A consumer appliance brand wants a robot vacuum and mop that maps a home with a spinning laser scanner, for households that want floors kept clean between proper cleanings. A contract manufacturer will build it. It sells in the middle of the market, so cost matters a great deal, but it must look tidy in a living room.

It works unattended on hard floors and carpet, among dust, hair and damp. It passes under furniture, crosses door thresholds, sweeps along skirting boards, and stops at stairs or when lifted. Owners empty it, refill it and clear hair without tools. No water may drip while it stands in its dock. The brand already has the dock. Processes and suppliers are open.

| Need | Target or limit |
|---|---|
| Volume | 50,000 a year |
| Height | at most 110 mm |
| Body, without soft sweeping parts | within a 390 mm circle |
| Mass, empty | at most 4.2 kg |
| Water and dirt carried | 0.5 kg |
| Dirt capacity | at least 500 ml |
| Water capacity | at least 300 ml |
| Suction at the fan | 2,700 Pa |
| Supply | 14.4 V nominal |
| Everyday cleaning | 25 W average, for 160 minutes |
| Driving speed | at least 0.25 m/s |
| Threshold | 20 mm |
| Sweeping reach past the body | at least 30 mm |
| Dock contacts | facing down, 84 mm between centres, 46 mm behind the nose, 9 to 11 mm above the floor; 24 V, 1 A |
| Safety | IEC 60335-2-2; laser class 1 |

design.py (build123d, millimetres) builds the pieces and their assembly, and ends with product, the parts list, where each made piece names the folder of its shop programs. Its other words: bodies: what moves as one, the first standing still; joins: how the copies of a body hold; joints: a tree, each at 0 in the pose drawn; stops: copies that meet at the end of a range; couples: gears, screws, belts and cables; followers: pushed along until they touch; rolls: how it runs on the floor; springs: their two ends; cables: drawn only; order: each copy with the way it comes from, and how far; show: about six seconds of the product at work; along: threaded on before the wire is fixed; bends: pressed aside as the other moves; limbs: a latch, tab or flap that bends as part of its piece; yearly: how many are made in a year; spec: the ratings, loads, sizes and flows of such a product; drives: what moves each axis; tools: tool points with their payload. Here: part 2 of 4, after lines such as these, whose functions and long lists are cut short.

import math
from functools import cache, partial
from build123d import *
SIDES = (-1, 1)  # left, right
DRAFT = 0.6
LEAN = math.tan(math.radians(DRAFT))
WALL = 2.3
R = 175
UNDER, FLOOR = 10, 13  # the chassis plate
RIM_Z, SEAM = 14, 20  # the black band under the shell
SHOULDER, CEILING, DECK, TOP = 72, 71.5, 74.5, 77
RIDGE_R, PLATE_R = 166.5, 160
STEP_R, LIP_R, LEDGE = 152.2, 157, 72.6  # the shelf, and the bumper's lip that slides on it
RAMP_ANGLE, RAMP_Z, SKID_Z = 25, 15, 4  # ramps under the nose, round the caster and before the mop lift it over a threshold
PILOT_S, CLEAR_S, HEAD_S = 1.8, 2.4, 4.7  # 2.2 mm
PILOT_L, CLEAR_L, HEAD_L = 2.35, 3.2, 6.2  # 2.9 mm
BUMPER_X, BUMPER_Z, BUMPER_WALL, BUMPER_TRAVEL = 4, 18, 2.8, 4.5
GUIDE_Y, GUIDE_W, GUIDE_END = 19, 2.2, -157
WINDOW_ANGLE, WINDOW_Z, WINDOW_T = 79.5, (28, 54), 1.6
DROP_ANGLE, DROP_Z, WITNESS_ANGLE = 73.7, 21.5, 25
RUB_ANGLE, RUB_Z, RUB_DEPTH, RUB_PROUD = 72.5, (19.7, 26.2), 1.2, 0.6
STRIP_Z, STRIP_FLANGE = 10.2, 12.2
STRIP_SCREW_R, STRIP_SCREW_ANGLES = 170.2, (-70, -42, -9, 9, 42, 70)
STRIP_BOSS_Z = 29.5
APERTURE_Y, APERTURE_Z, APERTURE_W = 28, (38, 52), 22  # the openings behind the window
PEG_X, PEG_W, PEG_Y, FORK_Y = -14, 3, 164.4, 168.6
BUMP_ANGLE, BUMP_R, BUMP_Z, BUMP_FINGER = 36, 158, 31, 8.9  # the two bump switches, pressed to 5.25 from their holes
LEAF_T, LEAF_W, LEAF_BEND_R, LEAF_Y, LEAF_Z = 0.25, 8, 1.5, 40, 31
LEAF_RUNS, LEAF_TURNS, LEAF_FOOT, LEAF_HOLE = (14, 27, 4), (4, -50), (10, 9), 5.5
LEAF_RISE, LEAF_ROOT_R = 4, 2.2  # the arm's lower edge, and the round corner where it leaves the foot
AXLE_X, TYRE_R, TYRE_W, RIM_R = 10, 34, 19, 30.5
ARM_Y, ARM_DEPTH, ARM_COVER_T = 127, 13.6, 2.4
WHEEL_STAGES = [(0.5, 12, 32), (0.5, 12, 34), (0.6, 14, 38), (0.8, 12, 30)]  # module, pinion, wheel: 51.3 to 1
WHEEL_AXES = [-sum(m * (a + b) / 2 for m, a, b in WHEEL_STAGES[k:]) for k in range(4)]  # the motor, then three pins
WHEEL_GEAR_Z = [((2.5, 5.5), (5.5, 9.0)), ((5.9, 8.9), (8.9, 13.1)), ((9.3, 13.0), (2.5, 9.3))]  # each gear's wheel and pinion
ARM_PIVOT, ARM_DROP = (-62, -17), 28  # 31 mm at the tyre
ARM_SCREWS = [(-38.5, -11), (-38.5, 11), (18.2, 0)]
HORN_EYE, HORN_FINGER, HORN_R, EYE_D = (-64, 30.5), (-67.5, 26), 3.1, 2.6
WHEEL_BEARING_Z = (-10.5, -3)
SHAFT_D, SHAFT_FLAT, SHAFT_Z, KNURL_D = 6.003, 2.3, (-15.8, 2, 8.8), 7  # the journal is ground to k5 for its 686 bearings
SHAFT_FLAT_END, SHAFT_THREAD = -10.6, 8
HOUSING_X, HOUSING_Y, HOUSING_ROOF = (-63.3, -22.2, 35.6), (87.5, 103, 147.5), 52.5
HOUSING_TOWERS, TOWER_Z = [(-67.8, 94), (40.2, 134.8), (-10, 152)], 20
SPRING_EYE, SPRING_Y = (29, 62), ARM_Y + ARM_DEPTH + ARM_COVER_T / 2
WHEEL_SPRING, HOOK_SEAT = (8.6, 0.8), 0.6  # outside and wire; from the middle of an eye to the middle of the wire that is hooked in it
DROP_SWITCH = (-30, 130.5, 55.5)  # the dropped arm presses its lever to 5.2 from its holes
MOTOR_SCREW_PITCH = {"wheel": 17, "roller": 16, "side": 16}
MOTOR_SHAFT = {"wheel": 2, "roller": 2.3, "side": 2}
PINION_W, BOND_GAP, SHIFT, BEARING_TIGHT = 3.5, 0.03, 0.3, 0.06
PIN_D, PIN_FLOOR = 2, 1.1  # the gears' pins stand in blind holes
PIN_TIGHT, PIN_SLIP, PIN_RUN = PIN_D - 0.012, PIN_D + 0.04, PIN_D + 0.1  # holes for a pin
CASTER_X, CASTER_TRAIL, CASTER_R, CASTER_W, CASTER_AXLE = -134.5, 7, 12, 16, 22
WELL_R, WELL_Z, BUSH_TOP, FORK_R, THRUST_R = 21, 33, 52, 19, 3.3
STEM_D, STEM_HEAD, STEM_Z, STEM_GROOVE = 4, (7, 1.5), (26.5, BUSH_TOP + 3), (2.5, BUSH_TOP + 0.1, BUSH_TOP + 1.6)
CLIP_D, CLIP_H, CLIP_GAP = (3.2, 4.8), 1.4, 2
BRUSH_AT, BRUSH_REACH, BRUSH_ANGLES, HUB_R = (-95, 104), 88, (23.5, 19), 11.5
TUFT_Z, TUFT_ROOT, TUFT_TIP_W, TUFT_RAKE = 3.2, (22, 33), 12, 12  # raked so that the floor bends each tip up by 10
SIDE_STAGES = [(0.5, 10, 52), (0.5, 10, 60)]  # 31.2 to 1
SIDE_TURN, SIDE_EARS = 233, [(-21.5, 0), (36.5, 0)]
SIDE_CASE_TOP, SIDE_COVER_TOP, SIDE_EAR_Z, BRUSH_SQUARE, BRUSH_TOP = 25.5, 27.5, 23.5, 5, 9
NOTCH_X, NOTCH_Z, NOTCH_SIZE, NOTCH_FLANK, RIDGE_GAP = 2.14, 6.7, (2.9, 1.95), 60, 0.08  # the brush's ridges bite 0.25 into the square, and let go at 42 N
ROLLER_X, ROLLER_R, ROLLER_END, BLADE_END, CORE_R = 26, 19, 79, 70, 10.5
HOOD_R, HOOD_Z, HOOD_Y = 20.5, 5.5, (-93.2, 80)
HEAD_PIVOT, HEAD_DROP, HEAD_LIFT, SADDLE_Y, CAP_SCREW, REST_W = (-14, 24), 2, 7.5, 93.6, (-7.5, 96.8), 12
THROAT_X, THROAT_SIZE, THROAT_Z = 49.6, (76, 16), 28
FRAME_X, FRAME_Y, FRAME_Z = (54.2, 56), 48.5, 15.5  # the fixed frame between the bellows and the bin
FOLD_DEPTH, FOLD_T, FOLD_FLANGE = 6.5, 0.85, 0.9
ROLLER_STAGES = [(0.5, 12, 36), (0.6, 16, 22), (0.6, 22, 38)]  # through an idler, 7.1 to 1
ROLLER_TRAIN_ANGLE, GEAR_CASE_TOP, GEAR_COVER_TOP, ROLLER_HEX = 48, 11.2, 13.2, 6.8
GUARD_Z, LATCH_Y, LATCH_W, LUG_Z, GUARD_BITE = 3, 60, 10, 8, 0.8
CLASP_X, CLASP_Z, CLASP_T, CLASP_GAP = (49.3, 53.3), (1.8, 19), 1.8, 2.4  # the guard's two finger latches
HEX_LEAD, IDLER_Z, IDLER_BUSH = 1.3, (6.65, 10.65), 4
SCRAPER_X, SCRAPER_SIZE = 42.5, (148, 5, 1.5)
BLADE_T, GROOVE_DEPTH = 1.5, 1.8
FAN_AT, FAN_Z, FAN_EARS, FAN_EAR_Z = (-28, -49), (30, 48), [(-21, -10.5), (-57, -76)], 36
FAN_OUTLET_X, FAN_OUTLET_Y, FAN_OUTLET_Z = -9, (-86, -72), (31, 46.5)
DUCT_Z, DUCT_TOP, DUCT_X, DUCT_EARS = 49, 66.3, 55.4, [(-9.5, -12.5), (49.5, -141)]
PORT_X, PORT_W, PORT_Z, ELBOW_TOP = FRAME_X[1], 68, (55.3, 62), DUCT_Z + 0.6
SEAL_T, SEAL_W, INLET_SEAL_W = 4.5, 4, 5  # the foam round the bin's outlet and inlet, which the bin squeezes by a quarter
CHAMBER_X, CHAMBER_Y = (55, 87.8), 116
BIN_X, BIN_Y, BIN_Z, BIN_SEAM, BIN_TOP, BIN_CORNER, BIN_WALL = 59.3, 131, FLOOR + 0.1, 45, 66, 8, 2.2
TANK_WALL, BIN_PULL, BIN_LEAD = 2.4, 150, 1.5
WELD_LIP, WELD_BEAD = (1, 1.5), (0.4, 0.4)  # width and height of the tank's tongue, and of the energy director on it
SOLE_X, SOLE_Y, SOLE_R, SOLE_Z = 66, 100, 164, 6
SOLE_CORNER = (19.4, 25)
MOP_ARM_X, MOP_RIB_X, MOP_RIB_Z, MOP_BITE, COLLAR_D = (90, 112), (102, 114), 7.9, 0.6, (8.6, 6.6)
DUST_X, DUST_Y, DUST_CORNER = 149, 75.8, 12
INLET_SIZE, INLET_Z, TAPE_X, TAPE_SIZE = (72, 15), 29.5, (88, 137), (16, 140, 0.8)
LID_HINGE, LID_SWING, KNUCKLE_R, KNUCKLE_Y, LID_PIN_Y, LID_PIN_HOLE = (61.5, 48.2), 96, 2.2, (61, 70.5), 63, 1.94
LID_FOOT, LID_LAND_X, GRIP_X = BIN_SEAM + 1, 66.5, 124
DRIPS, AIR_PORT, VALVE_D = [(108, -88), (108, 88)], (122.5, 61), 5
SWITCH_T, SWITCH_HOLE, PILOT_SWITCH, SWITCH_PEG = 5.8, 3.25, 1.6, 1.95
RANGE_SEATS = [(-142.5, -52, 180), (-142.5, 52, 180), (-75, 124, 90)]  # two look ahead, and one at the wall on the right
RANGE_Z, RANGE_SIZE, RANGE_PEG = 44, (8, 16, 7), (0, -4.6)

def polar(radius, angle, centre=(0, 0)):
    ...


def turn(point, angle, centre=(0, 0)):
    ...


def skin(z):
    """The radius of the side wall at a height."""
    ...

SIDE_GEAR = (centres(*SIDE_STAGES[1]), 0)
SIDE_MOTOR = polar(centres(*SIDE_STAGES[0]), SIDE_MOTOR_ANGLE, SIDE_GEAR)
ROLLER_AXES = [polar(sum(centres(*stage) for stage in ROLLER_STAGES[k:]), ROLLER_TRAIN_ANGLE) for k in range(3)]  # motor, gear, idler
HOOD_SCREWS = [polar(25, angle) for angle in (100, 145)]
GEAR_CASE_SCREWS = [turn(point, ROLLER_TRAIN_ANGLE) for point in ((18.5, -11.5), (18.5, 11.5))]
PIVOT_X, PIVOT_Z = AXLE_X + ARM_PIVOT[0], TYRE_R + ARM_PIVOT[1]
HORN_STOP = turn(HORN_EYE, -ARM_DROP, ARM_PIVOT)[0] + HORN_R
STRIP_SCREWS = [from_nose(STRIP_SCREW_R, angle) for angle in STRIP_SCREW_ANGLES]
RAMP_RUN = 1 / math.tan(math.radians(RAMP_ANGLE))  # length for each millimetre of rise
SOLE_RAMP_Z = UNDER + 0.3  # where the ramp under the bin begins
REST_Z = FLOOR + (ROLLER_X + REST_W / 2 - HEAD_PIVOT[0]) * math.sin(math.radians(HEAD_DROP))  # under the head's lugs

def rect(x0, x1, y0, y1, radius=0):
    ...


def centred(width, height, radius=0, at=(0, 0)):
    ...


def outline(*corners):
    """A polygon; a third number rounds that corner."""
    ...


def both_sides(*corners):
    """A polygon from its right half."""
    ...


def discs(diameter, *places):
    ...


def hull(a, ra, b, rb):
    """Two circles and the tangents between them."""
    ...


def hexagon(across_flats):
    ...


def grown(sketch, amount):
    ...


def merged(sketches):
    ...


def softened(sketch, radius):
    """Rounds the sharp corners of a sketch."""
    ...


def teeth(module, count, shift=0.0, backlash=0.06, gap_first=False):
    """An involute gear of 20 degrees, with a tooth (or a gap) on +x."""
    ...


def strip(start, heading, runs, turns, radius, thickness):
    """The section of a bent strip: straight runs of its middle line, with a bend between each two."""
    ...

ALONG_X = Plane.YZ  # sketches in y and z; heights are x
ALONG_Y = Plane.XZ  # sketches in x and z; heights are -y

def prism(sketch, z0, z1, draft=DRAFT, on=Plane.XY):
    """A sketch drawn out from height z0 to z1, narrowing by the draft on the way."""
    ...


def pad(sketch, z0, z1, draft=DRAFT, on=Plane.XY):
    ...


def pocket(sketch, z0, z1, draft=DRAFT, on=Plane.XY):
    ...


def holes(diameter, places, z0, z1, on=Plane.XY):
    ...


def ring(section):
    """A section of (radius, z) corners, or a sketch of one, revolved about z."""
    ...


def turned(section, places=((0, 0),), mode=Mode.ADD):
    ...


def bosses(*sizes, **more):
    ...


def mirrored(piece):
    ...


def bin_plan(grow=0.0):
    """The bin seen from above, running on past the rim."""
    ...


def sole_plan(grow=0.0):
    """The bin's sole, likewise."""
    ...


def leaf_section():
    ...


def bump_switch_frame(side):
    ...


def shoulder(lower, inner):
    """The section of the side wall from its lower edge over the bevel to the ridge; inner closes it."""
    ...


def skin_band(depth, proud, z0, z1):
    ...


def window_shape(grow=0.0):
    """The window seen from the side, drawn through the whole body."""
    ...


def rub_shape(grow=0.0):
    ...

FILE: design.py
@cache
def make_bumper():
    lip, inner = (LEDGE + 0.2, DECK - 0.2), skin(BUMPER_Z) - BUMPER_WALL
    with BuildPart() as bumper:
        turned(shoulder(BUMPER_Z, [(RIDGE_R - 0.5, lip[1]), (LIP_R, lip[1]), (LIP_R, lip[0] + 0.15), (169.8, lip[0]),
                                   (skin(70.8) - BUMPER_WALL, 70.8), (inner, BUMPER_Z)]))
        pocket(rect(BUMPER_X - 0.6, R + 9, -R - 9, R + 9), TOP, BUMPER_Z)
        pocket(rect(-7, 9, -RIDGE_R + 0.7, RIDGE_R - 0.7), lip[0], TOP, 0)
        # Screw bosses for the lower strip, the guide ribs, and the ribs that press the bump switches
        pad(merged([Rot(0, 0, 180 + angle) * hull((STRIP_SCREW_R, 0), 2.4, (STRIP_SCREW_R + 1.2, 0), 2.3) for angle in STRIP_SCREW_ANGLES]), STRIP_BOSS_Z, BUMPER_Z)
        holes(PILOT_S, STRIP_SCREWS, BUMPER_Z, STRIP_BOSS_Z - 1.5)
        pad(merged([rect(-inner + 0.3, GUIDE_END, s * GUIDE_Y - GUIDE_W / 2, s * GUIDE_Y + GUIDE_W / 2) for s in SIDES]), STRIP_BOSS_Z, BUMPER_Z)
        for side in SIDES:
            frame = bump_switch_frame(side)
            x, y, _ = (frame * Pos(BUMP_FINGER, -side * 5.2)).position
            finger = prism(centred(5, 2.2, at=(y, BUMP_Z + SWITCH_T / 2)), x - 10, x + 3, on=ALONG_X)
            add(finger & prism(frame * rect(BUMP_FINGER, 20, -20, 20) & discs(2 * inner + 1), BUMPER_Z, TOP, 0))
        add(skin_band(WINDOW_T, 2, BUMPER_Z, 60) & window_shape(0.1), mode=Mode.SUBTRACT)
        add(skin_band(RUB_DEPTH, 2, BUMPER_Z, 60) & rub_shape(), mode=Mode.SUBTRACT)
        # Openings for the infrared receivers and the three distance sensors
        *ahead, (wall_x, wall_y, _) = RANGE_SEATS
        lookouts = [rect(at - APERTURE_W / 2, at + APERTURE_W / 2, RANGE_Z - 1, APERTURE_Z[1], 3) for at in (ahead[0][1], ahead[1][1], wall_x)]
        pocket(rect(-APERTURE_Y, APERTURE_Y, *APERTURE_Z, 3) + lookouts[:2], -R + 20, -R - 5, -DRAFT, ALONG_X)
        pocket(lookouts[2], -wall_y - 20, -R, -DRAFT, ALONG_Y)
    return bumper.part


def make_window():
    with BuildPart() as window:
        add(skin_band(WINDOW_T, 0, BUMPER_Z, 60) & window_shape())
        for side in SIDES:
            line = prism(rect(-R - 9, 0, -0.15, 0.15), SEAM, 60, 0)
            add((Rot(0, 0, side * WITNESS_ANGLE) * line) & skin_band(0.15, 1, BUMPER_Z, 60), mode=Mode.SUBTRACT)
    return window.part


def make_rub_strip():
    low, high = RUB_Z
    with BuildPart() as rub:
        add(ring([(skin(low) - RUB_DEPTH, low), (skin(low) + RUB_PROUD, low, 0.5), (skin(high) + RUB_PROUD, high, 0.5), (skin(high) - RUB_DEPTH, high)]) & rub_shape())
    return rub.part


def under_nose(lift=0.0):
    """The room under the ramp at the nose."""
    return prism(outline((-R - 2, RAMP_Z + lift + 2 / RAMP_RUN), (-R + (RAMP_Z + lift) * RAMP_RUN, 0), (-R - 2, 0)), -R, R, 0, ALONG_Y)


def make_bumper_strip():
    outer, inner = skin(BUMPER_Z), 167.3
    with BuildPart() as lower:
        turned([(inner, STRIP_Z), (173.2, STRIP_Z), (skin(STRIP_FLANGE), STRIP_FLANGE), (outer, BUMPER_Z), (outer - 2.2, BUMPER_Z), (outer - 2.3, STRIP_FLANGE), (inner, STRIP_FLANGE)])
        pocket(rect(BUMPER_X - 0.1, R + 9, -R - 9, R + 9), BUMPER_Z, STRIP_Z)
        # Screw towers, and the pegs that run in the chassis forks
        pad(discs(7.2, *STRIP_SCREWS), STRIP_Z, STRIP_FLANGE, 0)
        pad(discs(7.2, *STRIP_SCREWS), STRIP_FLANGE, BUMPER_Z)
        pad(merged([rect(PEG_X - 6, PEG_X + 10, s * PEG_Y, s * 169, 1) for s in SIDES]), STRIP_Z, STRIP_FLANGE, 0)
        pad(merged([rect(PEG_X, PEG_X + PEG_W, s * PEG_Y, s * (R - 1.8)) for s in SIDES]), STRIP_FLANGE, 16)
        # At the nose the flange rises as a ramp, and is cut back before the cliff sensor
        add(prism(discs(2 * outer - 2) - discs(2 * inner), STRIP_FLANGE, BUMPER_Z, 0) & under_nose(STRIP_FLANGE - STRIP_Z))
        add(under_nose(), mode=Mode.SUBTRACT)
        pocket(rect(-inner - 3.7, 0, -15, 15), STRIP_Z, BUMPER_Z, 0)
        pocket(discs(HEAD_S + 0.2, *STRIP_SCREWS), STRIP_Z, BUMPER_Z - 2)
        holes(CLEAR_S, STRIP_SCREWS, BUMPER_Z - 2, BUMPER_Z)
    return lower.part


@cache
def make_right_leaf_spring():
    length, width = LEAF_FOOT
    with BuildPart() as leaf:
        pad(leaf_section(), LEAF_RISE, LEAF_RISE + LEAF_W, 0)
        runs = (LEAF_RISE - LEAF_BEND_R - LEAF_T, length - LEAF_BEND_R - LEAF_T)
        pad(strip((-LEAF_HOLE, LEAF_RISE), -90, runs, (90,), LEAF_BEND_R, LEAF_T), -width / 2, width / 2, 0, ALONG_Y)
        hub = (width / 2 + LEAF_ROOT_R, LEAF_RISE - LEAF_ROOT_R)
        pad(rect(width / 2, hub[0], hub[1], LEAF_RISE) - discs(2 * LEAF_ROOT_R, hub), -LEAF_HOLE - LEAF_T / 2, -LEAF_HOLE + LEAF_T / 2, 0, ALONG_X)
        holes(CLEAR_S, [(0, 0)], -1, 1)
    return leaf.part


def make_left_leaf_spring():
    return mirrored(make_right_leaf_spring())


# ---------------------------------------------------------------- gears

def pinion(module, count, shaft):
    """A brass pinion, bonded to its motor's shaft with retaining compound."""
    with BuildPart() as gear:
        pad(teeth(module, count, SHIFT), 0, PINION_W, 0)
        holes(shaft + BOND_GAP, [(0, 0)], 0, PINION_W)
    return gear.part


def make_wheel_pinion():
    return pinion(*WHEEL_STAGES[0][:2], MOTOR_SHAFT["wheel"])


def make_side_pinion():
    return pinion(*SIDE_STAGES[0][:2], MOTOR_SHAFT["side"])


def make_roller_pinion():
    return pinion(*ROLLER_STAGES[0][:2], MOTOR_SHAFT["roller"])


def cluster(stages, k, wheel_z, pinion_z, shift=SHIFT):
    """The wheel of stage k with the pinion of the next stage, running in grease on a steel pin."""
    with BuildPart() as gear:
        pad(teeth(stages[k][0], stages[k][2], -SHIFT, gap_first=True), *wheel_z, 0)
        pad(teeth(*stages[k + 1][:2], shift), *pinion_z, 0)
        holes(PIN_RUN, [(0, 0)], min(*wheel_z, *pinion_z), max(*wheel_z, *pinion_z))
    return gear.part


def make_first_wheel_gear():
    return cluster(WHEEL_STAGES, 0, *WHEEL_GEAR_Z[0])


def make_second_wheel_gear():
    return cluster(WHEEL_STAGES, 1, *WHEEL_GEAR_Z[1])


def make_third_wheel_gear():
    return cluster(WHEEL_STAGES, 2, *WHEEL_GEAR_Z[2])


def make_wheel_output_gear():
    module, _, count = WHEEL_STAGES[3]
    low, high = SHAFT_Z[1] + 0.4, SHAFT_Z[2]
    with BuildPart() as gear:
        pad(teeth(module, count, -SHIFT, gap_first=True), low, high, 0)
        pocket(discs(17.6) - discs(11.6), high, low + 2.2, 1)
        turned([(0, low), (KNURL_D / 2 + 0.3, low), (KNURL_D / 2 - 0.03, low + 0.4), (KNURL_D / 2 - 0.03, high), (0, high)], mode=Mode.SUBTRACT)
    return gear.part


def make_side_gear():
    return cluster(SIDE_STAGES, 0, (19, 22), (14.9, 19))


def make_side_output_gear():
    module, _, count = SIDE_STAGES[1]
    with BuildPart() as gear:
        pad(teeth(module, count, -SHIFT, gap_first=True), 15, 18.5, 0)
        pocket(discs(24) - discs(10), 18.5, 17, 0)
        pad(discs(5.1), 18.5, SIDE_CASE_TOP - 0.2)
        pad(discs(7.1), 15, BRUSH_TOP)
        pad(centred(BRUSH_SQUARE, BRUSH_SQUARE, 0.6), BRUSH_TOP, 4.9)
        pocket(discs(2.7), SIDE_CASE_TOP, 13.6)
        pocket(discs(2), 4.9, 12.2)  # cored for an even wall
        add(brush_notches((0, 90, 180, 270)), mode=Mode.SUBTRACT)
    return gear.part


def make_roller_gear():
    return cluster(ROLLER_STAGES, 0, (2.5, 5.5), (5.5, 10.7), 0)


def make_roller_idler():
    with BuildPart() as gear:
        pad(teeth(*ROLLER_STAGES[2][:2], gap_first=True), *IDLER_Z, 0)
        holes(IDLER_BUSH - 0.08, [(0, 0)], *IDLER_Z)  # both tooth forces bear on it, so it runs on a bronze bush
    return gear.part


def make_roller_drive_gear():
    module, _, count = ROLLER_STAGES[2]
    with BuildPart() as gear:
        pad(teeth(module, count), 6.8, 10.5, 0)
        pocket(discs(17.5) - discs(9), 10.5, 9, 0)
        turned([(0, 6.8), (5, 6.8), (5, 6), (4.01, 6), (4.01, 3.1), (3.96, 0.5), (0, 0.5)])
        point = ring([(0, 0.5), (5, 0.5), (5, 1.6 + HEX_LEAD - 6), (ROLLER_HEX / 2 - HEX_LEAD, -6), (0, -6)])
        add(prism(hexagon(ROLLER_HEX), 0.5, -6) & point)
        pocket(discs(4.1), 10.5, -3.5)
    return gear.part


# ---------------------------------------------------------------- wheel modules

def arm_plan(grow=0.0):
    return hull((0, 0), 16 + grow, (WHEEL_AXES[0], 0), 14.5 + grow)


def arm_outline():
    return arm_plan() + hull((WHEEL_AXES[0] - 2, -8), 6, ARM_PIVOT, 4) + hull((12, 0), 3.4, ARM_SCREWS[2], 2.7)


def bearing_seat(diameter, floor, mouth):
    """The section of a ball bearing's seat: a straight land, then a lead-in."""
    way, land = math.copysign(1, mouth - floor), (diameter - BEARING_TIGHT) / 2
    return [(0, floor), (land, floor), (land, floor + way * 2.9), (diameter / 2 + 0.04, mouth - way * 0.4), (diameter / 2 + 0.35, mouth), (0, mouth)]


@cache
def make_left_wheel_arm():
    motor, pins = (WHEEL_AXES[0], 0), [(x, 0) for x in WHEEL_AXES[1:]]
    with BuildPart() as arm:
        pad(arm_outline(), ARM_DEPTH, 0)
        pocket(arm_plan(-2), ARM_DEPTH, 2)
        bosses(ARM_SCREWS[:2], 2, ARM_DEPTH, 5, PILOT_S + 0.1, 9, 0.8)
        pocket(discs(PILOT_S + 0.1, *ARM_SCREWS[2:]), ARM_DEPTH, ARM_DEPTH - 9, 0.8)
        # The pivot tube runs inboard beside the motor; its far end and the cover bear on the pin
        inboard = HOUSING_Y[0] + WALL + 0.3 - ARM_Y
        pad(discs(7.7, ARM_PIVOT), 0, inboard)
        turned([(0, inboard), (2.3, inboard), (2.08, inboard + 0.4), (2.08, inboard + 3.2), (2.65, ARM_DEPTH), (0, ARM_DEPTH)], [ARM_PIVOT], Mode.SUBTRACT)
        # Seats for two 686 bearings
        pad(discs(17.4), 0, WHEEL_BEARING_Z[0])
        pocket(discs(11.2), WHEEL_BEARING_Z[0] + 5, WHEEL_BEARING_Z[1], 4)
        turned(bearing_seat(13, WHEEL_BEARING_Z[0] + 5, WHEEL_BEARING_Z[0]), mode=Mode.SUBTRACT)
        turned(bearing_seat(13, WHEEL_BEARING_Z[1], WHEEL_BEARING_Z[1] + 5), mode=Mode.SUBTRACT)
        for pin, faces in zip(pins, WHEEL_GEAR_Z):
            pad(discs(5, pin), 2, min(*faces[0], *faces[1]) - 0.15)
        holes(PIN_TIGHT, pins, PIN_FLOOR, 7)
        holes(6.6, [motor], 0, 2)
        holes(3.2, [(motor[0], s * MOTOR_SCREW_PITCH["wheel"] / 2) for s in SIDES], 0, 2)
    return arm.part


def make_right_wheel_arm():
    return mirrored(make_left_wheel_arm())


@cache
def make_left_arm_cover():
    top, bush, pins = ARM_DEPTH + ARM_COVER_T, HOUSING_Y[2] - WALL - 0.3 - ARM_Y, [(x, 0) for x in WHEEL_AXES[1:]]
    # The horn's rear edge stands upright against the housing when the wheel has dropped
    eye = turn(HORN_EYE, -ARM_DROP, ARM_PIVOT)
    heel, crest = (turn((HORN_STOP, y), ARM_DROP, ARM_PIVOT) for y in (eye[1] - 22, eye[1]))
    horn = outline(heel, crest, HORN_EYE, (HORN_FINGER[0] - 2.4, HORN_FINGER[1] - 0.5), (WHEEL_AXES[0] - 12, 4))
    with BuildPart() as cover:
        pad(arm_outline() + horn + hull(HORN_FINGER, 2.7, HORN_EYE, HORN_R), ARM_DEPTH, top, 0)
        pad((arm_plan(-2.15) - arm_plan(-3.3)) & (rect(-75, -60, -20, 20) + rect(6, 20, -20, 20)), ARM_DEPTH, ARM_DEPTH - 1.5, 0)
        pad(discs(3, HORN_FINGER), ARM_DEPTH, 1.5)
        pad(discs(7.4, ARM_PIVOT), top, bush, 4)
        for pin, faces in zip(pins, WHEEL_GEAR_Z):
            pad(discs(4.8, pin), ARM_DEPTH, max(*faces[0], *faces[1]) + 0.15, 1.5)
        pad(discs(5, *pins), top, top + 0.4, 0)
        holes(PIN_SLIP, pins, 8, PIN_FLOOR + 14.1)
        turned([(0, ARM_DEPTH), (2.08, ARM_DEPTH), (2.08, ARM_DEPTH + 2.9), (2.4, bush), (0, bush)], [ARM_PIVOT], Mode.SUBTRACT)
        holes(EYE_D, [HORN_EYE], ARM_DEPTH, top)
        pocket(Pos(*HORN_EYE) * rect(0, 9, -HORN_R, -HORN_R - 1.8, 0.5), ARM_DEPTH, top, 0)  # room for the spring's hook
        holes(CLEAR_S, ARM_SCREWS, ARM_DEPTH, top)
        holes(HEAD_S, ARM_SCREWS[:2], top - 1, top)
        holes(8, ARM_SCREWS[2:], top - 1, top)
    return cover.part


def make_right_arm_cover():
    return mirrored(make_left_arm_cover())


def housing_body(inset):
    """The wheel housing's outside, or with an inset the room within."""
    (front, step, rear), (inner, middle, outer) = HOUSING_X, HOUSING_Y
    plan = outline((front + inset, inner + inset, 4 - inset), (step - inset, inner + inset, 4 - inset), (step - inset, middle + inset),
                   (rear - inset, middle + inset), (rear - inset, outer - inset, 4 - inset), (front + inset, outer - inset, 5 - inset))
    radius, hub = TYRE_R + 4.2 - inset, (AXLE_X + 1, TYRE_R)
    arch = discs(2 * radius, hub) + outline((hub[0], 0), (hub[0] + radius + 0.4, 0), polar(radius, 0.6, hub), hub)
    well = prism(arch, -middle + 5, -outer, 0, ALONG_Y) & prism(rect(-40, 60, middle + inset, ARM_Y + 3.2 - inset), FLOOR, CEILING)
    return prism(plan, FLOOR, HOUSING_ROOF - inset) + well


def anchor_cuts():
    """The housing's eye for the spring, and the room for the hook under it."""
    x, z = SPRING_EYE
    return discs(EYE_D, SPRING_EYE) + rect(x - HORN_R - 1, x, HOUSING_ROOF + 4, z - 3)


@cache
def make_right_wheel_housing():
    x, y, z = DROP_SWITCH
    with BuildPart() as housing:
        add(housing_body(0))
        pad(merged([centred(10.4, 10.4, 2.5, tower) for tower in HOUSING_TOWERS]), FLOOR, TOWER_Z + 2)
        add(housing_body(WALL), mode=Mode.SUBTRACT)
        pocket(discs(6.6, *HOUSING_TOWERS), FLOOR, TOWER_Z)
        holes(CLEAR_L, HOUSING_TOWERS, TOWER_Z, TOWER_Z + 2)
        # The roof: a pad that takes the robot's weight, slots for the horn and the lead, the spring's eye, the switch's seat
        pad(rect(AXLE_X - 3, AXLE_X + 3, ARM_Y + 8, ARM_Y + 15), HOUSING_ROOF - WALL, TYRE_R + 16, 0)
        slot = rect(HOUSING_X[0] + 2.75, AXLE_X + HORN_STOP, SPRING_Y - 1.9, SPRING_Y + 1.9) + rect(HOUSING_X[0] + 2.75, -54.5, ARM_Y + 0.8, SPRING_Y)
        pocket(slot + centred(16, 7, 3, (-40, 94)), HOUSING_ROOF - WALL, HOUSING_ROOF, 0)
        pad(rect(SPRING_EYE[0] - HORN_R, SPRING_EYE[0] + 6, SPRING_Y - 1.3, SPRING_Y + 1.3), HOUSING_ROOF, SPRING_EYE[1] + 3)
        pad(rect(SPRING_EYE[0] - 28, SPRING_EYE[0], SPRING_Y - 1.3, SPRING_Y + 1.3), HOUSING_ROOF, HOUSING_ROOF + 4)
        pocket(anchor_cuts(), -SPRING_Y + 2, -SPRING_Y - 2, 0, ALONG_Y)
        bosses([(x, y + SWITCH_HOLE)], HOUSING_ROOF, z, pilot=PILOT_SWITCH, depth=z - HOUSING_ROOF + WALL)
        pad(discs(3.6, (x, y - SWITCH_HOLE)), HOUSING_ROOF, z, 0)
        pad(discs(SWITCH_PEG, (x, y - SWITCH_HOLE)), z, z + 3, 0)
        holes(3.96, [(PIVOT_X, PIVOT_Z)], -HOUSING_Y[0] + 1, -HOUSING_Y[2] - 1, ALONG_Y)
    return housing.part


def make_left_wheel_housing():
    return mirrored(make_right_wheel_housing())


def make_wheel_shaft():
    end, step, top = SHAFT_Z
    with BuildPart() as shaft:
        turned([(1.5, end), (SHAFT_D / 2 - 0.4, end), (SHAFT_D / 2, end + 0.4), (SHAFT_D / 2, step), (KNURL_D / 2, step), (KNURL_D / 2, top), (0, top),
                (0, end + SHAFT_THREAD + 3.75), (1.25, end + SHAFT_THREAD + 3), (1.25, end + SHAFT_THREAD), (1.5, end + SHAFT_THREAD)])
        pocket(merged([rect(s * SHAFT_FLAT, s * 4, -4, 4) for s in SIDES]), end, SHAFT_FLAT_END, 0)
    return shaft.part


@cache
def make_wheel():
    face, nose, seat = -TYRE_W - 1, WHEEL_BEARING_Z[0] - 0.05, SHAFT_Z[0]
    with BuildPart() as wheel:
        turned([(0, face), (RIM_R - 0.2, face), (RIM_R, -1), (RIM_R - 2, -1), (RIM_R - 2.2, face + 2.4), (5.6, face + 2.4), (5.5, nose - 0.6), (4, nose - 0.6), (4, nose), (0, nose)])
        pad(merged([Rot(0, 0, 60 * k) * rect(5, RIM_R - 1.5, -0.8, 0.8) for k in range(6)]), face + 2.4, nose - 1.5)
        turned([(RIM_R - 8, face), (RIM_R - 7.4, face + 0.6), (RIM_R - 6.8, face)], mode=Mode.SUBTRACT)
        pocket(discs(SHAFT_D + 0.16) & centred(2 * SHAFT_FLAT + 0.2, 8), nose - 0.2, seat)
        holes(SHAFT_D + 0.5, [(0, 0)], nose, nose - 0.2)
        holes(3.2, [(0, 0)], face, seat)
        holes(6.4, [(0, 0)], face, seat - 1.4)
    return wheel.part


def wheel_blank():
    return ring([(0, -TYRE_W - 1), (RIM_R - 0.2, -TYRE_W - 1), (RIM_R, -1), (0, -1)])


def make_tyre():
    middle, blocks = -1 - TYRE_W / 2, 24
    with BuildPart() as tyre:
        for row, edge in enumerate((-1, -1 - TYRE_W)):
            grooves = [Rot(0, 0, (k + row / 2) * 360 / blocks) * rect(TYRE_R - 1.5, TYRE_R + 1, -1.3, 1.3) for k in range(blocks)]
            pad(discs(2 * TYRE_R) - grooves, middle, edge)
        add(wheel_blank(), mode=Mode.SUBTRACT)
    return tyre.part


def spring_ends(side):
    """The spring's hooks, in the horn's eye and in the housing's."""
    horn, anchor = Vector(AXLE_X + HORN_EYE[0], side * SPRING_Y, TYRE_R + HORN_EYE[1]), Vector(SPRING_EYE[0], side * SPRING_Y, SPRING_EYE[1])
    way = (anchor - horn).normalized()
    return horn + way * HOOK_SEAT, anchor - way * HOOK_SEAT


def coil(outer, wire, length):
    with BuildPart() as spring:
        pad(discs(outer) - discs(outer - 2 * wire), 0, length, 0)
    return spring.part


def make_wheel_spring():
    start, end = spring_ends(1)
    return coil(*WHEEL_SPRING, (end - start).length)


# ---------------------------------------------------------------- caster

def make_caster_fork():
    low, cheek = STEM_Z[0], CASTER_W / 2 + 0.3
    with BuildPart() as fork:
        turned([(STEM_D / 2 - 0.03, low), (FORK_R, low), (FORK_R, low + 2.4), (4.5, low + 2.4), (4.4, WELL_Z - 0.5), (THRUST_R, WELL_Z), (STEM_D / 2 - 0.03, WELL_Z)])
        profile = prism(outline((-8, low), (12, low), (CASTER_TRAIL + 4, CASTER_R - 4, 3.5), (CASTER_TRAIL - 4, CASTER_R - 4, 3)), -20, 20, 0, ALONG_Y)
        add(prism(merged([rect(-20, 20, s * (cheek - 0.15), s * (cheek + 2.85)) for s in SIDES]), low, 5) & profile)
        pad((discs(2 * FORK_R) - discs(2 * FORK_R - 4)) & rect(-30, -5, -30, 30), low, UNDER + 1)
        holes(2.96, [(CASTER_TRAIL, CASTER_R)], -15, 15, ALONG_Y)
    return fork.part


def make_caster_wheel():
    half = CASTER_W / 2
    with BuildPart() as wheel:
        barrel = discs(2 * 45, (CASTER_R - 45, 0)) & outline((1.56, 0), (1.72, -half), (CASTER_R + 1, -half), (CASTER_R + 1, half), (1.72, half))
        hollows = [outline((3.6, s * 1.2), (CASTER_R - 3.4, s * 1.2), (CASTER_R - 3.25, s * half), (3.45, s * half)) for s in SIDES]
        turned(barrel - hollows)
    return wheel.part


def make_caster_stem():
    (low, top), (groove, g0, g1), radius = STEM_Z, STEM_GROOVE, STEM_D / 2
    with BuildPart() as stem:
        turned([(0, low - STEM_HEAD[1]), (STEM_HEAD[0] / 2, low - STEM_HEAD[1], 0.4), (STEM_HEAD[0] / 2, low), (radius, low), (radius, g0), (groove / 2, g0),
                (groove / 2, g1), (radius, g1), (radius, top - 0.5), (radius - 0.4, top), (0, top)])
    return stem.part


def make_stem_clip():
    """A split ring that closes into the stem's groove on its way through the bush: the caster pulls out by hand, for cleaning."""
    inner, outer = (diameter / 2 for diameter in CLIP_D)
    with BuildPart() as clip:
        turned([(inner, 0), (outer - 0.35, 0), (outer, 0.5), (outer, CLIP_H - 0.5), (outer - 0.35, CLIP_H), (inner, CLIP_H)])
        pocket(rect(0, outer + 1, -CLIP_GAP / 2, CLIP_GAP / 2), 0, CLIP_H, 0)
    return clip.part


# ---------------------------------------------------------------- side brushes

def side_case_plan(grow=0.0):
    return hull((0, 0), 18 + grow, SIDE_GEAR, 16 + grow)


def side_case_ears():
    return merged([hull((x * 0.85, 0), 3.2, (x, 0), 3.2) for x, _ in SIDE_EARS])


def make_side_gear_case():
    with BuildPart() as case:
        pad(side_case_plan(), SIDE_CASE_TOP, FLOOR)
        pad(side_case_ears(), SIDE_EAR_Z, SIDE_CASE_TOP, 0)
        pocket(side_case_plan(-1.8), SIDE_CASE_TOP, FLOOR + 1.8)
        turned([(0, UNDER), (5.8, UNDER), (5.8, FLOOR), (5.5, FLOOR), (5.5, 14.9), (0, 14.9)])
        pad(discs(5, SIDE_GEAR), FLOOR + 1.8, 14.75, 0)
        pocket(discs(7.3), 14.9, UNDER)
        holes(PIN_TIGHT, [SIDE_GEAR], FLOOR, 15)
        holes(CLEAR_S, SIDE_EARS, SIDE_EAR_Z, SIDE_CASE_TOP)
    return case.part


@cache
def make_right_side_cover():
    with BuildPart() as cover:
        pad(side_case_plan() + side_case_ears() + discs(22, SIDE_MOTOR), SIDE_CASE_TOP, SIDE_COVER_TOP, 0)
        pad((side_case_plan(-1.95) - side_case_plan(-3.1)) & rect(-30, 50, -30, 4), SIDE_CASE_TOP, SIDE_CASE_TOP - 1.5, 0)
        pad(discs(8), SIDE_CASE_TOP, 22.7, 0)
        pad(discs(5, SIDE_GEAR), SIDE_CASE_TOP, 22.15)
        holes(5.25, [(0, 0)], 22, SIDE_CASE_TOP)
        holes(PIN_SLIP, [SIDE_GEAR], 22, SIDE_COVER_TOP)
        holes(6.8, [SIDE_MOTOR], SIDE_CASE_TOP, SIDE_COVER_TOP)
        holes(2.2, [(SIDE_MOTOR[0] + s * MOTOR_SCREW_PITCH["side"] / 2, SIDE_MOTOR[1]) for s in SIDES], SIDE_CASE_TOP, SIDE_COVER_TOP)
        holes(CLEAR_S, SIDE_EARS, SIDE_CASE_TOP, SIDE_COVER_TOP)
    return cover.part


def make_left_side_cover():
    return mirrored(make_right_side_cover())


def make_felt_washer():
    with BuildPart() as washer:
        pad(discs(13.6) - discs(6.4), 0, 1, 0)  # it wipes the 7 mm journal
    return washer.part


def rake_z(radius):
    """The middle of a side brush's arm."""
    return TUFT_Z + (TUFT_ROOT[1] - radius) * math.tan(math.radians(TUFT_RAKE))


def tuft_stations():
    """Radius, width, height and middle height: at the root, where it leaves the arm, where it meets the floor, and at the tip."""
    root, mouth = TUFT_ROOT[0], TUFT_ROOT[1] + 1
    return [(root, 2.8, 2, rake_z(root)), (mouth, 2.8, 2, rake_z(mouth)), (mouth + 12, 4.8, 2.2, 1.2), (BRUSH_REACH, TUFT_TIP_W, 3.2, 1.6)]


@cache
def make_bristle_tuft():
    """A tuft of nylon filaments: bound at the root, fanning out on the floor."""
    def section(x, width, height, z, flute):
        upper = [(x, width * (k / 12 - 0.5), z + height / 2 * (1 - flute * (k % 2)) * (0.6 if k in (0, 12) else 1)) for k in range(13)]
        return Face(Wire.make_polygon(upper + [(x, y, 2 * z - height_at) for _, y, height_at in upper[::-1]]))

    root, mouth, knee, tip = tuft_stations()
    with BuildPart() as tuft:
        loft([Face(Wire.make_polygon([(x, a * width / 2, z + b * height / 2) for a, b in ((-1, -1), (1, -1), (1, 1), (-1, 1))])) for x, width, height, z in (root, mouth)])
        loft([section(mouth[0], 2.7, 1.9, mouth[3], 0.1), section(*knee, 0.25), section(*tip, 0.6)], ruled=True)
    return tuft.part

def brush_notches(angles, gap=0.0):
    """The notches in the flats of a side brush's square, or with a gap the ridges that snap into them."""
    notch = prism(centred(*NOTCH_SIZE, at=(0, NOTCH_Z)), NOTCH_X + gap + 0.5, NOTCH_X + gap, NOTCH_FLANK, ALONG_X)
    return [Rot(0, 0, angle) * notch for angle in angles]


def make_side_brush():
    rim, end, top = HUB_R, TUFT_ROOT[1], BRUSH_TOP - 0.3
    with BuildPart() as brush:
        # The hub is coned underneath, to ride over a threshold
        turned([(0, 2), (5, 2), (rim - 0.1, rake_z(rim) - 2), (rim, rake_z(rim)), (rim - 0.1, top), (9.3, top), (9.2, 6.9), (5.4, 4.6), (5.2, BRUSH_TOP), (0, BRUSH_TOP)])
        plan = Pos(-end, 0) * outline((8, -2.9), (end + 2, -2.5), (end + 2, 2.5), (8, 2.9))
        raked = Pos(end, 0, TUFT_Z) * Rot(0, TUFT_RAKE, 0) * (prism(plan, 0, 1.9, 3) + prism(plan, 0, -1.9, 3))
        arm = (raked & prism(rect(10, end, -5, 5), 0, top, 0)) - make_bristle_tuft()
        with PolarLocations(0, 3):
            add(arm)
        pocket(centred(BRUSH_SQUARE + 0.15, BRUSH_SQUARE + 0.15, 0.6), BRUSH_TOP, 4.8)
        add(brush_notches((0, 180), RIDGE_GAP))
    return brush.part


# ---------------------------------------------------------------- brush head

def hood_section(radius, hub=(ROLLER_X, ROLLER_R), foot=HOOD_Z):
    """An arch over the roller, its legs spreading by the draft."""
    a, b = polar(radius, DRAFT, hub), polar(radius, 180 - DRAFT, hub)
    spread = (a[1] - foot) * LEAN
    with BuildSketch() as arch:
        with BuildLine():
            ThreePointArc(a, polar(radius, 90, hub), b)
            Polyline(b, (b[0] - spread, foot), (a[0] + spread, foot), a)
        make_face()
    return arch.sketch


def hood_room():
    return prism(hood_section(HOOD_R), -HOOD_Y[1] - 1, -HOOD_Y[0], 0, ALONG_Y) & prism(rect(-20, 70, HOOD_Y[0] + 2, HOOD_Y[1] + 9), HOOD_Z, 50)


def hood_end():
    """The slab in which the idle end's arm lies."""
    return prism(rect(-60, 90, HOOD_Y[0] - 40, HOOD_Y[0] + 2.6), -20, 70)


def throat_plan(grow=0.0):
    return centred(THROAT_SIZE[0] + 2 * grow, THROAT_SIZE[1] + 2 * grow, 4 + grow, (0, THROAT_Z))


@cache
def make_brush_housing():
    outer, (left, right) = HOOD_R + WALL, HOOD_Y
    with BuildPart() as hood:
        pad(hood_section(outer), -right, -left, 0, ALONG_Y)
        pad(throat_plan(0.2), ROLLER_X + 9, THROAT_X, on=ALONG_X)
        for x, z in HOOD_SCREWS:
            pad(centred(5, 10.2, at=(ROLLER_X - x, right - 5)) & rect(0, ROLLER_X + outer, 0, right), ROLLER_R, ROLLER_R + z + 2.4)
        # Lugs for the guard's toes and finger latches
        toes = [rect(ROLLER_X - outer - 1.3, ROLLER_X, s * LATCH_Y - LATCH_W / 2, s * LATCH_Y + LATCH_W / 2) for s in SIDES]
        pad(merged(toes + [rect(ROLLER_X, CLASP_X[1], s * (LATCH_Y + 0.2), s * (LATCH_Y + 3.2)) for s in SIDES]), HOOD_Z, LUG_Z, 0)
        # The idle end's arm with its trunnion, and the lug that the head hangs by when the robot is lifted
        add(prism(hull(HEAD_PIVOT, 4.5, (8, 25), 8), -left - 4, -left, 0, ALONG_Y) & hood_end())
        pad(discs(4, HEAD_PIVOT), -left, -left + 5.5, on=ALONG_Y)
        pad(centred(REST_W, 2.5, at=(ROLLER_X, REST_Z + 1.25)), -left, -left + 5.5, on=ALONG_Y)
        add(hood_room(), mode=Mode.SUBTRACT)
        pocket(throat_plan(-1.8), THROAT_X, ROLLER_X + 4, on=ALONG_X)
        holes(PILOT_S, [(ROLLER_X - x, ROLLER_R + z) for x, z in HOOD_SCREWS], -right, -right + 8.5, ALONG_Y)
    return hood.part


def gear_case_plan(grow=0.0):
    return hull((0, 0), 14.8 + grow, ROLLER_AXES[0], 14.2 + grow)


def motor_screws():
    return [polar(MOTOR_SCREW_PITCH["roller"] / 2, ROLLER_TRAIN_ANGLE + s * 90, ROLLER_AXES[0]) for s in SIDES]


def make_roller_gear_case():
    foot = HOOD_Z - ROLLER_R
    with BuildPart() as case:
        pad(hood_section(HOOD_R + WALL, (0, 0), foot) + discs(6.4, *HOOD_SCREWS), 0, 2, 0)
        pad(gear_case_plan(), 0, GEAR_CASE_TOP, 0.8)
        pocket(gear_case_plan(-1.9), GEAR_CASE_TOP, 2, 0.8)
        pad((discs(2 * HOOD_R - 0.2) - discs(2 * HOOD_R - 3.2)) & rect(-30, 30, 0, 30), 0, -2.5, 0)
        bosses(GEAR_CASE_SCREWS, 2, GEAR_CASE_TOP, 5, PILOT_S + 0.1, 9.2, 0.8)
        # Seat for a 688 bearing
        pad(discs(20), 2, 6)
        turned(bearing_seat(16, 1, 6), mode=Mode.SUBTRACT)
        holes(13.5, [(0, 0)], 0, 1)
        pad(discs(5, ROLLER_AXES[1]), 2, 2.35, 0)
        pad(discs(3.8, ROLLER_AXES[2]), 2, 6.55)
        holes(PIN_TIGHT, ROLLER_AXES[1:], PIN_FLOOR, 7)
        holes(10.2, ROLLER_AXES[:1], 0, 2)
        holes(2.7, motor_screws(), 0, 2)
        holes(CLEAR_S, HOOD_SCREWS, 0, 2)
    return case.part


def make_roller_gear_cover():
    pivot = (ROLLER_X - HEAD_PIVOT[0], HEAD_PIVOT[1] - ROLLER_R)
    low, top = GEAR_CASE_TOP, GEAR_COVER_TOP
    with BuildPart() as cover:
        pad(gear_case_plan(-0.1) + hull(pivot, 4.5, polar(22, ROLLER_TRAIN_ANGLE), 11), low, top, 0)
        pad((gear_case_plan(-2.05) - gear_case_plan(-3.2)) & (Rot(0, 0, ROLLER_TRAIN_ANGLE) * rect(30, 60, -20, 20)), low, low - 1.5, 0)
        pad(discs(4, pivot), top, top + 5.5)
        pad(centred(REST_W, 2.5, at=(0, REST_Z + 1.25 - ROLLER_R)), top, top + 5.5)
        pad(discs(5, *ROLLER_AXES[1:]), low, 10.85, 0)
        pad(discs(7), low, 10.65, 0)
        pad(discs(3.9), 10.65, 6.5)
        pad(discs(5, *ROLLER_AXES[1:]), top, top + 1.2, 0)
        holes(PIN_SLIP, ROLLER_AXES[1:], 10, PIN_FLOOR + 12.1)
        holes(CLEAR_S, GEAR_CASE_SCREWS, low, top)
        holes(HEAD_S, GEAR_CASE_SCREWS, top - 1, top)
    return cover.part


def roller_bore():
    """The roller's hollow, with the 688 bearing's seat at the idle end; along z."""
    return ring(bearing_seat(16, -ROLLER_END + 5, -ROLLER_END)) + ring([(0, -ROLLER_END + 5), (7.4, -ROLLER_END + 5), (6.05, BLADE_END), (0, BLADE_END)])


def roller_socket():
    """The hexagon that drives the roller, with its lead-in; along z."""
    flat = ROLLER_HEX / 2 + 0.125
    mouth = ring([(0, ROLLER_END - HEX_LEAD - 0.2), (flat - 0.2, ROLLER_END - HEX_LEAD - 0.2), (flat + HEX_LEAD, ROLLER_END), (0, ROLLER_END)])
    return prism(hexagon(2 * flat), ROLLER_END, BLADE_END + 2.5) + mouth


ROLLER_PLANE = Plane((0, 0, 0), x_dir=(1, 0, 0), z_dir=(0, 1, 0))


def make_roller_core():
    with BuildPart() as core:
        body = ring([(0, -ROLLER_END), (CORE_R, -ROLLER_END), (CORE_R, BLADE_END + 2), (7, BLADE_END + 3), (7, ROLLER_END - 3.9), (12, ROLLER_END - 3), (12, ROLLER_END - 1.4),
                     (7, ROLLER_END - 1.4), (7, ROLLER_END), (0, ROLLER_END)])
        add(ROLLER_PLANE * (body - roller_bore() - roller_socket()))
        grooves = [Rot(0, 0, 90 * k) * rect(CORE_R - GROOVE_DEPTH, CORE_R + 1, -BLADE_T / 2, BLADE_T / 2) for k in range(4)]
        pocket(merged(grooves), -BLADE_END, BLADE_END, 0, ROLLER_PLANE)
    return core.part


def make_roller_blade():
    with BuildPart() as blade:
        pad(rect(CORE_R - GROOVE_DEPTH, ROLLER_R - 0.05, -BLADE_END, BLADE_END), -BLADE_T / 2, BLADE_T / 2, 0)
    return blade.part


def make_bristle_strip():
    """A strip brush whose tufts lean in a chevron."""
    with BuildPart() as brush:
        pad(rect(CORE_R - GROOVE_DEPTH, CORE_R + 1, -BLADE_END, BLADE_END), -BLADE_T / 2, BLADE_T / 2, 0)
        for k in range(-11, 12):
            lean = 30 - 60 * abs(k) / 11
            root, tip = (CORE_R + 0.6, 0), polar(ROLLER_R - 1.2, lean * 0.5)
            pad(hull(root, 0.6, tip, 1.1), k * 6 - 2.2, k * 6 + 2.2, 0, ALONG_Y)
    return brush.part


def make_roller_cap():
    with BuildPart() as cap:
        pad(hood_section(HOOD_R - 0.2, (0, 0), HOOD_Z - ROLLER_R + 0.05), 2, 4, 0)
        turned([(CORE_R + 0.7, 2), (CORE_R + 2.2, 2), (CORE_R + 2.1, -2), (CORE_R + 0.8, -2)])
        turned([(0, 2), (5, 2), (5, 0), (4.01, 0), (4.01, -2.9), (3.95, -4.6), (3.6, -5), (0, -5)])
        pocket(discs(4.4), 4, -3)
    return cap.part


TOE_X, TOE_T = ROLLER_X - HOOD_R - WALL - 1.45, 1.55  # the inner face of the guard's toes, and their thickness


def clasp_section(side):
    """A finger latch, seen from behind: a U whose outer leg has a square barb, and ends in the tab."""
    (low, top), outer = CLASP_Z, LATCH_Y
    root, barb, lean = outer - 2 * CLASP_T - CLASP_GAP, outer + 0.2 + GUARD_BITE, (top - HOOD_Z) * LEAN
    corners = [(root, HOOD_Z), (root + lean, top, 1.5), (outer - lean, top, 1.5), (outer, LUG_Z + 3.5), (barb, LUG_Z + 0.7), (barb, LUG_Z + 0.1), (outer, LUG_Z + 0.1),
               (outer - 0.1, low), (outer - CLASP_T, low), (outer - CLASP_T - lean - 0.05, top - CLASP_T, 0.9), (root + CLASP_T + lean, top - CLASP_T, 0.9), (root + CLASP_T, HOOD_Z)]
    return outline(*((side * y, *rest) for y, *rest in corners))


def toe_windows():
    """What is open under each toe."""
    return [prism(rect(TOE_X, TOE_X + 1.6, s * LATCH_Y - LATCH_W / 2 - 0.4, s * LATCH_Y + LATCH_W / 2 + 0.4), GUARD_Z, LUG_Z + 0.1, 0) for s in SIDES]


def make_brush_guard():
    """Its two toes hook over the hood's front lugs; then it swings shut, and two latches catch. Pinched toward each other with 4 N, they let go."""
    front, rear, root = TOE_X - TOE_T, ROLLER_X + HOOD_R + WALL + 0.2, LATCH_Y - CLASP_T - CLASP_GAP
    # The lug that meets the chassis when the head has lifted
    lift = math.radians(HEAD_LIFT)
    lug = HEAD_PIVOT[0] + (UNDER - HEAD_PIVOT[1] + (HEAD_PIVOT[1] - HOOD_Z) * math.cos(lift)) / math.sin(lift)
    toe = outline((front, HOOD_Z), (front + 0.1, LUG_Z + 1.8), (TOE_X, LUG_Z + 1.8), (TOE_X + 1.15, LUG_Z + 0.6), (TOE_X + 1.15, LUG_Z + 0.1), (TOE_X, LUG_Z + 0.1), (TOE_X, HOOD_Z))
    with BuildPart() as guard:
        pad(outline((front, HOOD_Z), (front, HOOD_Z - 1.2), (front + 5, GUARD_Z), (rear, GUARD_Z), (rear, HOOD_Z)), -HOOD_Y[1] + 0.2, -HOOD_Y[0], 0, ALONG_Y)
        pad(rect(lug - 10, lug, HOOD_Y[0], HOOD_Y[0] - 6), GUARD_Z, HOOD_Z, 0)
        pocket(centred(28.4, 2 * BLADE_END + 6, 2, (ROLLER_X, 0)) + centred(SCRAPER_SIZE[2], SCRAPER_SIZE[0], at=(SCRAPER_X, 0)), GUARD_Z, HOOD_Z, 0)
        # Two ribs fill the room between the roller's cap and the end of the hood
        pad(merged([centred(2 * HOOD_R - 4, 2, at=(ROLLER_X, y)) for y in (-ROLLER_END - 5.1, HOOD_Y[0] + 3.15)]), HOOD_Z, 15)
        for side in SIDES:
            y = side * LATCH_Y
            pad(toe, -y - LATCH_W / 2, -y + LATCH_W / 2, 0, ALONG_Y)
            pad(merged([rect(front, TOE_X, y + k * LATCH_W / 2, y + k * (LATCH_W / 2 + 2)) for k in SIDES]), HOOD_Z, LUG_Z, 0)
            pad(rect(rear - 1, CLASP_X[1], side * (root - 4.2), side * root), GUARD_Z, HOOD_Z, 0)
            pocket(rect(rear - 1, rear, side * root, side * (LATCH_Y + 2)), GUARD_Z, HOOD_Z, 0)
            bounds = rect(*CLASP_X, -R, R)
            add(prism(clasp_section(side), *CLASP_X, 0, ALONG_X) & (prism(bounds, HOOD_Z, CLASP_Z[1]) + prism(bounds, HOOD_Z, CLASP_Z[0])))
        add(toe_windows(), mode=Mode.SUBTRACT)
    return guard.part


def make_scraper():
    length, width, thickness = SCRAPER_SIZE
    with BuildPart() as scraper:
        pad(centred(length, width), 0, thickness, 0)
    return scraper.part


def bellows_body(inset):
    """Along z from the throat's end to the inlet frame: the outside of the fold, or with an inset the room in it."""
    length = FRAME_X[0] - THROAT_X
    if inset:
        rows = [(FOLD_FLANGE, 0.2), (length / 2 - 0.25, FOLD_DEPTH - inset), (length / 2 + 0.25, FOLD_DEPTH - inset), (length - FOLD_FLANGE, 1.8)]
    else:
        rows = [(0, 0), (length / 2 - 1.05, FOLD_DEPTH), (length / 2 + 1.05, FOLD_DEPTH), (length, 2)]
    with BuildPart() as body:
        loft([Pos(0, -THROAT_Z, z) * throat_plan(out) for z, out in rows], ruled=True)
    return body.part


def make_throat_seal():
    """A bellows of soft rubber, 30 Shore A, bonded to the throat at one end and to the inlet frame at the other. Its fold is 12 long, and the lifted head draws out 10."""
    length = FRAME_X[0] - THROAT_X
    with BuildPart() as seal:
        add(bellows_body(0))
        add(bellows_body(FOLD_T), mode=Mode.SUBTRACT)
        pocket(Pos(0, -THROAT_Z) * throat_plan(-1.8), 0, FOLD_FLANGE, 0)
        pocket(Pos(0, -THROAT_Z) * inlet_plan(), length - FOLD_FLANGE, length, 0)
    return seal.part


def make_inlet_frame():
    """Along z toward the bin. It drops into two slots of the chassis, and the air duct shuts it in."""
    with BuildPart() as frame:
        pad(rect(-FRAME_Y, FRAME_Y, FRAME_Z, DUCT_Z - 0.1, 1) - inlet_plan(), 0, FRAME_X[1] - FRAME_X[0], 0)
    return frame.part


def make_inlet_seal():
    with BuildPart() as seal:
        pad(inlet_plan(INLET_SEAL_W) - inlet_plan(), 0, SEAL_T, 0)
    return seal.part


def make_pivot_cap():
    with BuildPart() as cap:
        pad(rect(HEAD_PIVOT[0] - CAP_SCREW[0] - 4.5, 3, -3, 3, 1.5), 0, 2, 0)
        holes(CLEAR_S, [(0, 0)], 0, 2)
    return cap.part


# ---------------------------------------------------------------- air path

def duct_plan():
    """Intake from the bin to the blower's eye; exhaust from the elbow, behind the left wheel, to the grille."""
    side = PORT_W / 2 + 5
    return outline((DUCT_X, side), (35, side, 10), (-13, -25, 20), (-49.5, -48, 9), (-36, -64.5, 8), (-12, -64.5), (-12, -88, 5), (4, -101.5, 8), (45, -101.5, 5), (CHAMBER_X[0] - 0.3, -113, 5),
                   (CHAMBER_X[0] - 0.3, -162), (CHAMBER_X[1] - 0.4, -146.5), (CHAMBER_X[1] - 0.4, -117), (DUCT_X, -78.2))


def duct_rooms(inset=0.0):
    return grown(duct_plan(), -2.4 - inset) - rect(-12, 70, -66.4 - inset, -64.4 + inset)


def port_plan(grow=0.0):
    return rect(-PORT_W / 2 - grow, PORT_W / 2 + grow, PORT_Z[0] - grow, PORT_Z[1] + grow, 2 + grow)


def riser_plan(grow=0.0):
    return rect(FAN_OUTLET_X + 1 - grow, 8 + grow, FAN_OUTLET_Y[0] - grow, FAN_OUTLET_Y[1] + grow)


def make_air_duct():
    with BuildPart() as duct:
        pad(duct_plan(), DUCT_Z, DUCT_TOP)
        pad(hull(DUCT_EARS[0], 3.3, (-2, -17), 3.3) + hull(DUCT_EARS[1], 3.3, (57, DUCT_EARS[1][1]), 3.3), DUCT_Z, DUCT_Z + 2, 0)
        pocket(duct_rooms(), DUCT_TOP, DUCT_Z + 2)
        pocket((discs(22, FAN_AT) & duct_rooms(0.3)) + riser_plan(-0.5) + outline((59, -120), (84.5, -120), (84.5, -144), (59, -156)), DUCT_Z, DUCT_Z + 2, 0)
        pad(port_plan(SEAL_W), DUCT_X - 1, PORT_X, 0, ALONG_X)
        pocket(port_plan(), DUCT_X - 3, PORT_X, 0, ALONG_X)
        holes(CLEAR_S, DUCT_EARS, DUCT_Z, DUCT_Z + 2)
    return duct.part


def make_duct_cover():
    with BuildPart() as cover:
        pad(duct_plan(), DUCT_TOP, DUCT_TOP + 2.5, 0)
        pad(duct_rooms(0.15) - duct_rooms(1.35), DUCT_TOP, DUCT_TOP - 1.5, 0)
    return cover.part


def make_blower_gasket():
    with BuildPart() as gasket:
        pad(discs(30) - discs(22), 0, 1.5, 0)
    return gasket.part


def make_port_seal():
    with BuildPart() as seal:
        pad(Pos(0, -sum(PORT_Z) / 2) * (port_plan(SEAL_W) - port_plan()), 0, SEAL_T, 0)
    return seal.part


def elbow_room():
    (y0, y1), (z0, z1) = FAN_OUTLET_Y, FAN_OUTLET_Z
    bend = outline((FAN_OUTLET_X + 1, z0), (-3, z0, 6), (5.6, 40, 10), (8, DUCT_Z), (8, DUCT_Z + 2), (FAN_OUTLET_X + 1, DUCT_Z + 2))
    return prism(bend, -y0, -y1, 0, ALONG_Y), prism(grown(rect(y0, y1, z0, z1), -0.2), FAN_OUTLET_X - 30, FAN_OUTLET_X + 1, 0, ALONG_X)


def make_exhaust_elbow():
    (y0, y1), z0 = FAN_OUTLET_Y, FAN_OUTLET_Z[0]
    with BuildPart() as elbow:
        pad(outline((FAN_OUTLET_X - 3.5, z0 - 1.5), (-2.4, z0 - 1.5, 7.5), (7, 39.3, 11.5), (9.7, ELBOW_TOP), (FAN_OUTLET_X - 3.5, ELBOW_TOP)), -y0 + 1.5, -y1 - 1.5, 0, ALONG_Y)
        add(list(elbow_room()), mode=Mode.SUBTRACT)
    return elbow.part


def make_silencer():
    with BuildPart() as foam:
        pad(centred(28, DUCT_Z - FLOOR - 0.5), 0, 8, 0)
    return foam.part


# ---------------------------------------------------------------- bin and tank

def bin_outline(grow=0.0):
    return bin_plan(grow) & discs(2 * (skin(BIN_SEAM) + grow))


def sole_outline(grow=0.0, shift=0.0):
    plan = (Pos(shift, 0) * sole_plan(grow)) & discs(2 * (SOLE_R + grow))
    return Sketch([plan.face().fillet_2d(30 + grow, plan.vertices().group_by(Axis.X)[-1])])


def over_ramp(lift=0.0):
    """The room above the ramp at the sole's front."""
    run, rise = SOLE_CORNER
    plan = both_sides((SOLE_X, SOLE_Y - rise), (SOLE_X + 2 * run, SOLE_Y + rise), (2 * R, SOLE_Y + rise))
    way = Vector(RAMP_RUN, 0, -1)
    return Part([Solid.extrude(plan.face().moved(Pos(Vector(0, 0, SOLE_RAMP_Z + lift) - way * 10)), way * 25)])


def dust_plan(grow=0.0, front=BIN_X + BIN_WALL):
    return both_sides((front, DUST_Y + grow), (DUST_X + grow, DUST_Y + grow, DUST_CORNER + grow))


def mouth_plan(grow=0.0, front=BIN_X + BIN_WALL):
    """The dust chamber's mouth, which passes behind the knuckles of the hinge."""
    x, y = LID_LAND_X - grow, KNUCKLE_Y[0] - 4.5 + grow
    return both_sides((front - grow, y, 1 + grow), (x, y, 2 - grow), (x, DUST_Y + grow, 1 + grow), (DUST_X + grow, DUST_Y + grow, DUST_CORNER + grow))


def inlet_plan(grow=0.0):
    return centred(INLET_SIZE[0] + 2 * grow, INLET_SIZE[1] + 2 * grow, 4 + grow, (0, INLET_Z))


def water_plan(grow=0.0):
    """The water chamber at the seam."""
    return bin_outline(grow - TANK_WALL) - dust_plan(3 - grow, 0) - rect(0, BIN_X + 6 - grow, -R, R)


def tub_rooms():
    """The dust chamber, and the water chamber that lies round it."""
    def room(wall):
        return prism(bin_outline(-wall), BIN_SEAM, BIN_Z + wall) + (prism(sole_outline(-wall), BIN_Z + wall, SOLE_Z + wall) & over_ramp(1.1 * wall))

    water = softened(grown(bin_outline(), 5) - dust_plan(3, 0) - rect(0, BIN_X + 6, -R, R), 0.5)
    return room(BIN_WALL) & prism(mouth_plan(0, 0), BIN_SEAM, 0), room(TANK_WALL) & prism(water, BIN_SEAM, 0)


@cache
def make_bin_tub():
    x, z = LID_HINGE
    with BuildPart() as tub:
        pad(bin_outline(), BIN_SEAM, BIN_Z)
        chamfer(tub.edges().group_by(Axis.Z)[0], BIN_LEAD)
        add(prism(sole_outline(), BIN_Z, SOLE_Z) & over_ramp())
        add(list(tub_rooms()), mode=Mode.SUBTRACT)
        pocket(water_plan(WELD_LIP[0] + 0.1), BIN_SEAM, BIN_SEAM - WELD_LIP[1], 0)
        pocket(inlet_plan(), BIN_X - 1, BIN_X + 4, 0, ALONG_X)
        # On the sole: two outlets, whose collars locate the mop plate, and the ribs that it clips to
        turned([(0, SOLE_Z), (COLLAR_D[0] / 2, SOLE_Z), (COLLAR_D[1] / 2, SOLE_Z - 1.4), (0, SOLE_Z - 1.4)], DRIPS)
        holes(VALVE_D, DRIPS, 0, SOLE_Z + TANK_WALL)
        for side in SIDES:
            rib = outline((side * (SOLE_Y - 1), SOLE_Z), (side * SOLE_Y, SOLE_Z), (side * (SOLE_Y + 0.1 + MOP_BITE), MOP_RIB_Z - 0.8), (side * (SOLE_Y + 0.1 + MOP_BITE), MOP_RIB_Z - 0.4),
                          (side * (SOLE_Y - 0.2), MOP_RIB_Z), (side * (SOLE_Y - 1), MOP_RIB_Z))
            pad(rib, *MOP_RIB_X, 0, ALONG_X)
        # The lid's stops, shut and open, and its knuckles, cored from below
        pad(rect(DUST_X - 3.4, DUST_X + 1, -1.5, 1.5), SOLE_Z + BIN_WALL, BIN_SEAM)
        pad(rect(BIN_X, BIN_X + 0.7, -DUST_Y, DUST_Y), BIN_SEAM, z - 2.4, 0)
        for side in SIDES:
            pad(discs(2 * KNUCKLE_R, LID_HINGE) + rect(x - KNUCKLE_R, x + KNUCKLE_R, BIN_SEAM, z), side * KNUCKLE_Y[0], side * KNUCKLE_Y[1], 0, ALONG_Y)
            holes(LID_PIN_HOLE, [LID_HINGE], side * LID_PIN_Y, side * R, ALONG_Y)
        pocket(merged([rect(BIN_X - 2, LID_LAND_X - 1.9, s * (KNUCKLE_Y[0] - 2.5), s * (DUST_Y - 0.6)) for s in SIDES]), BIN_Z, BIN_SEAM - 2.6)
    return tub.part
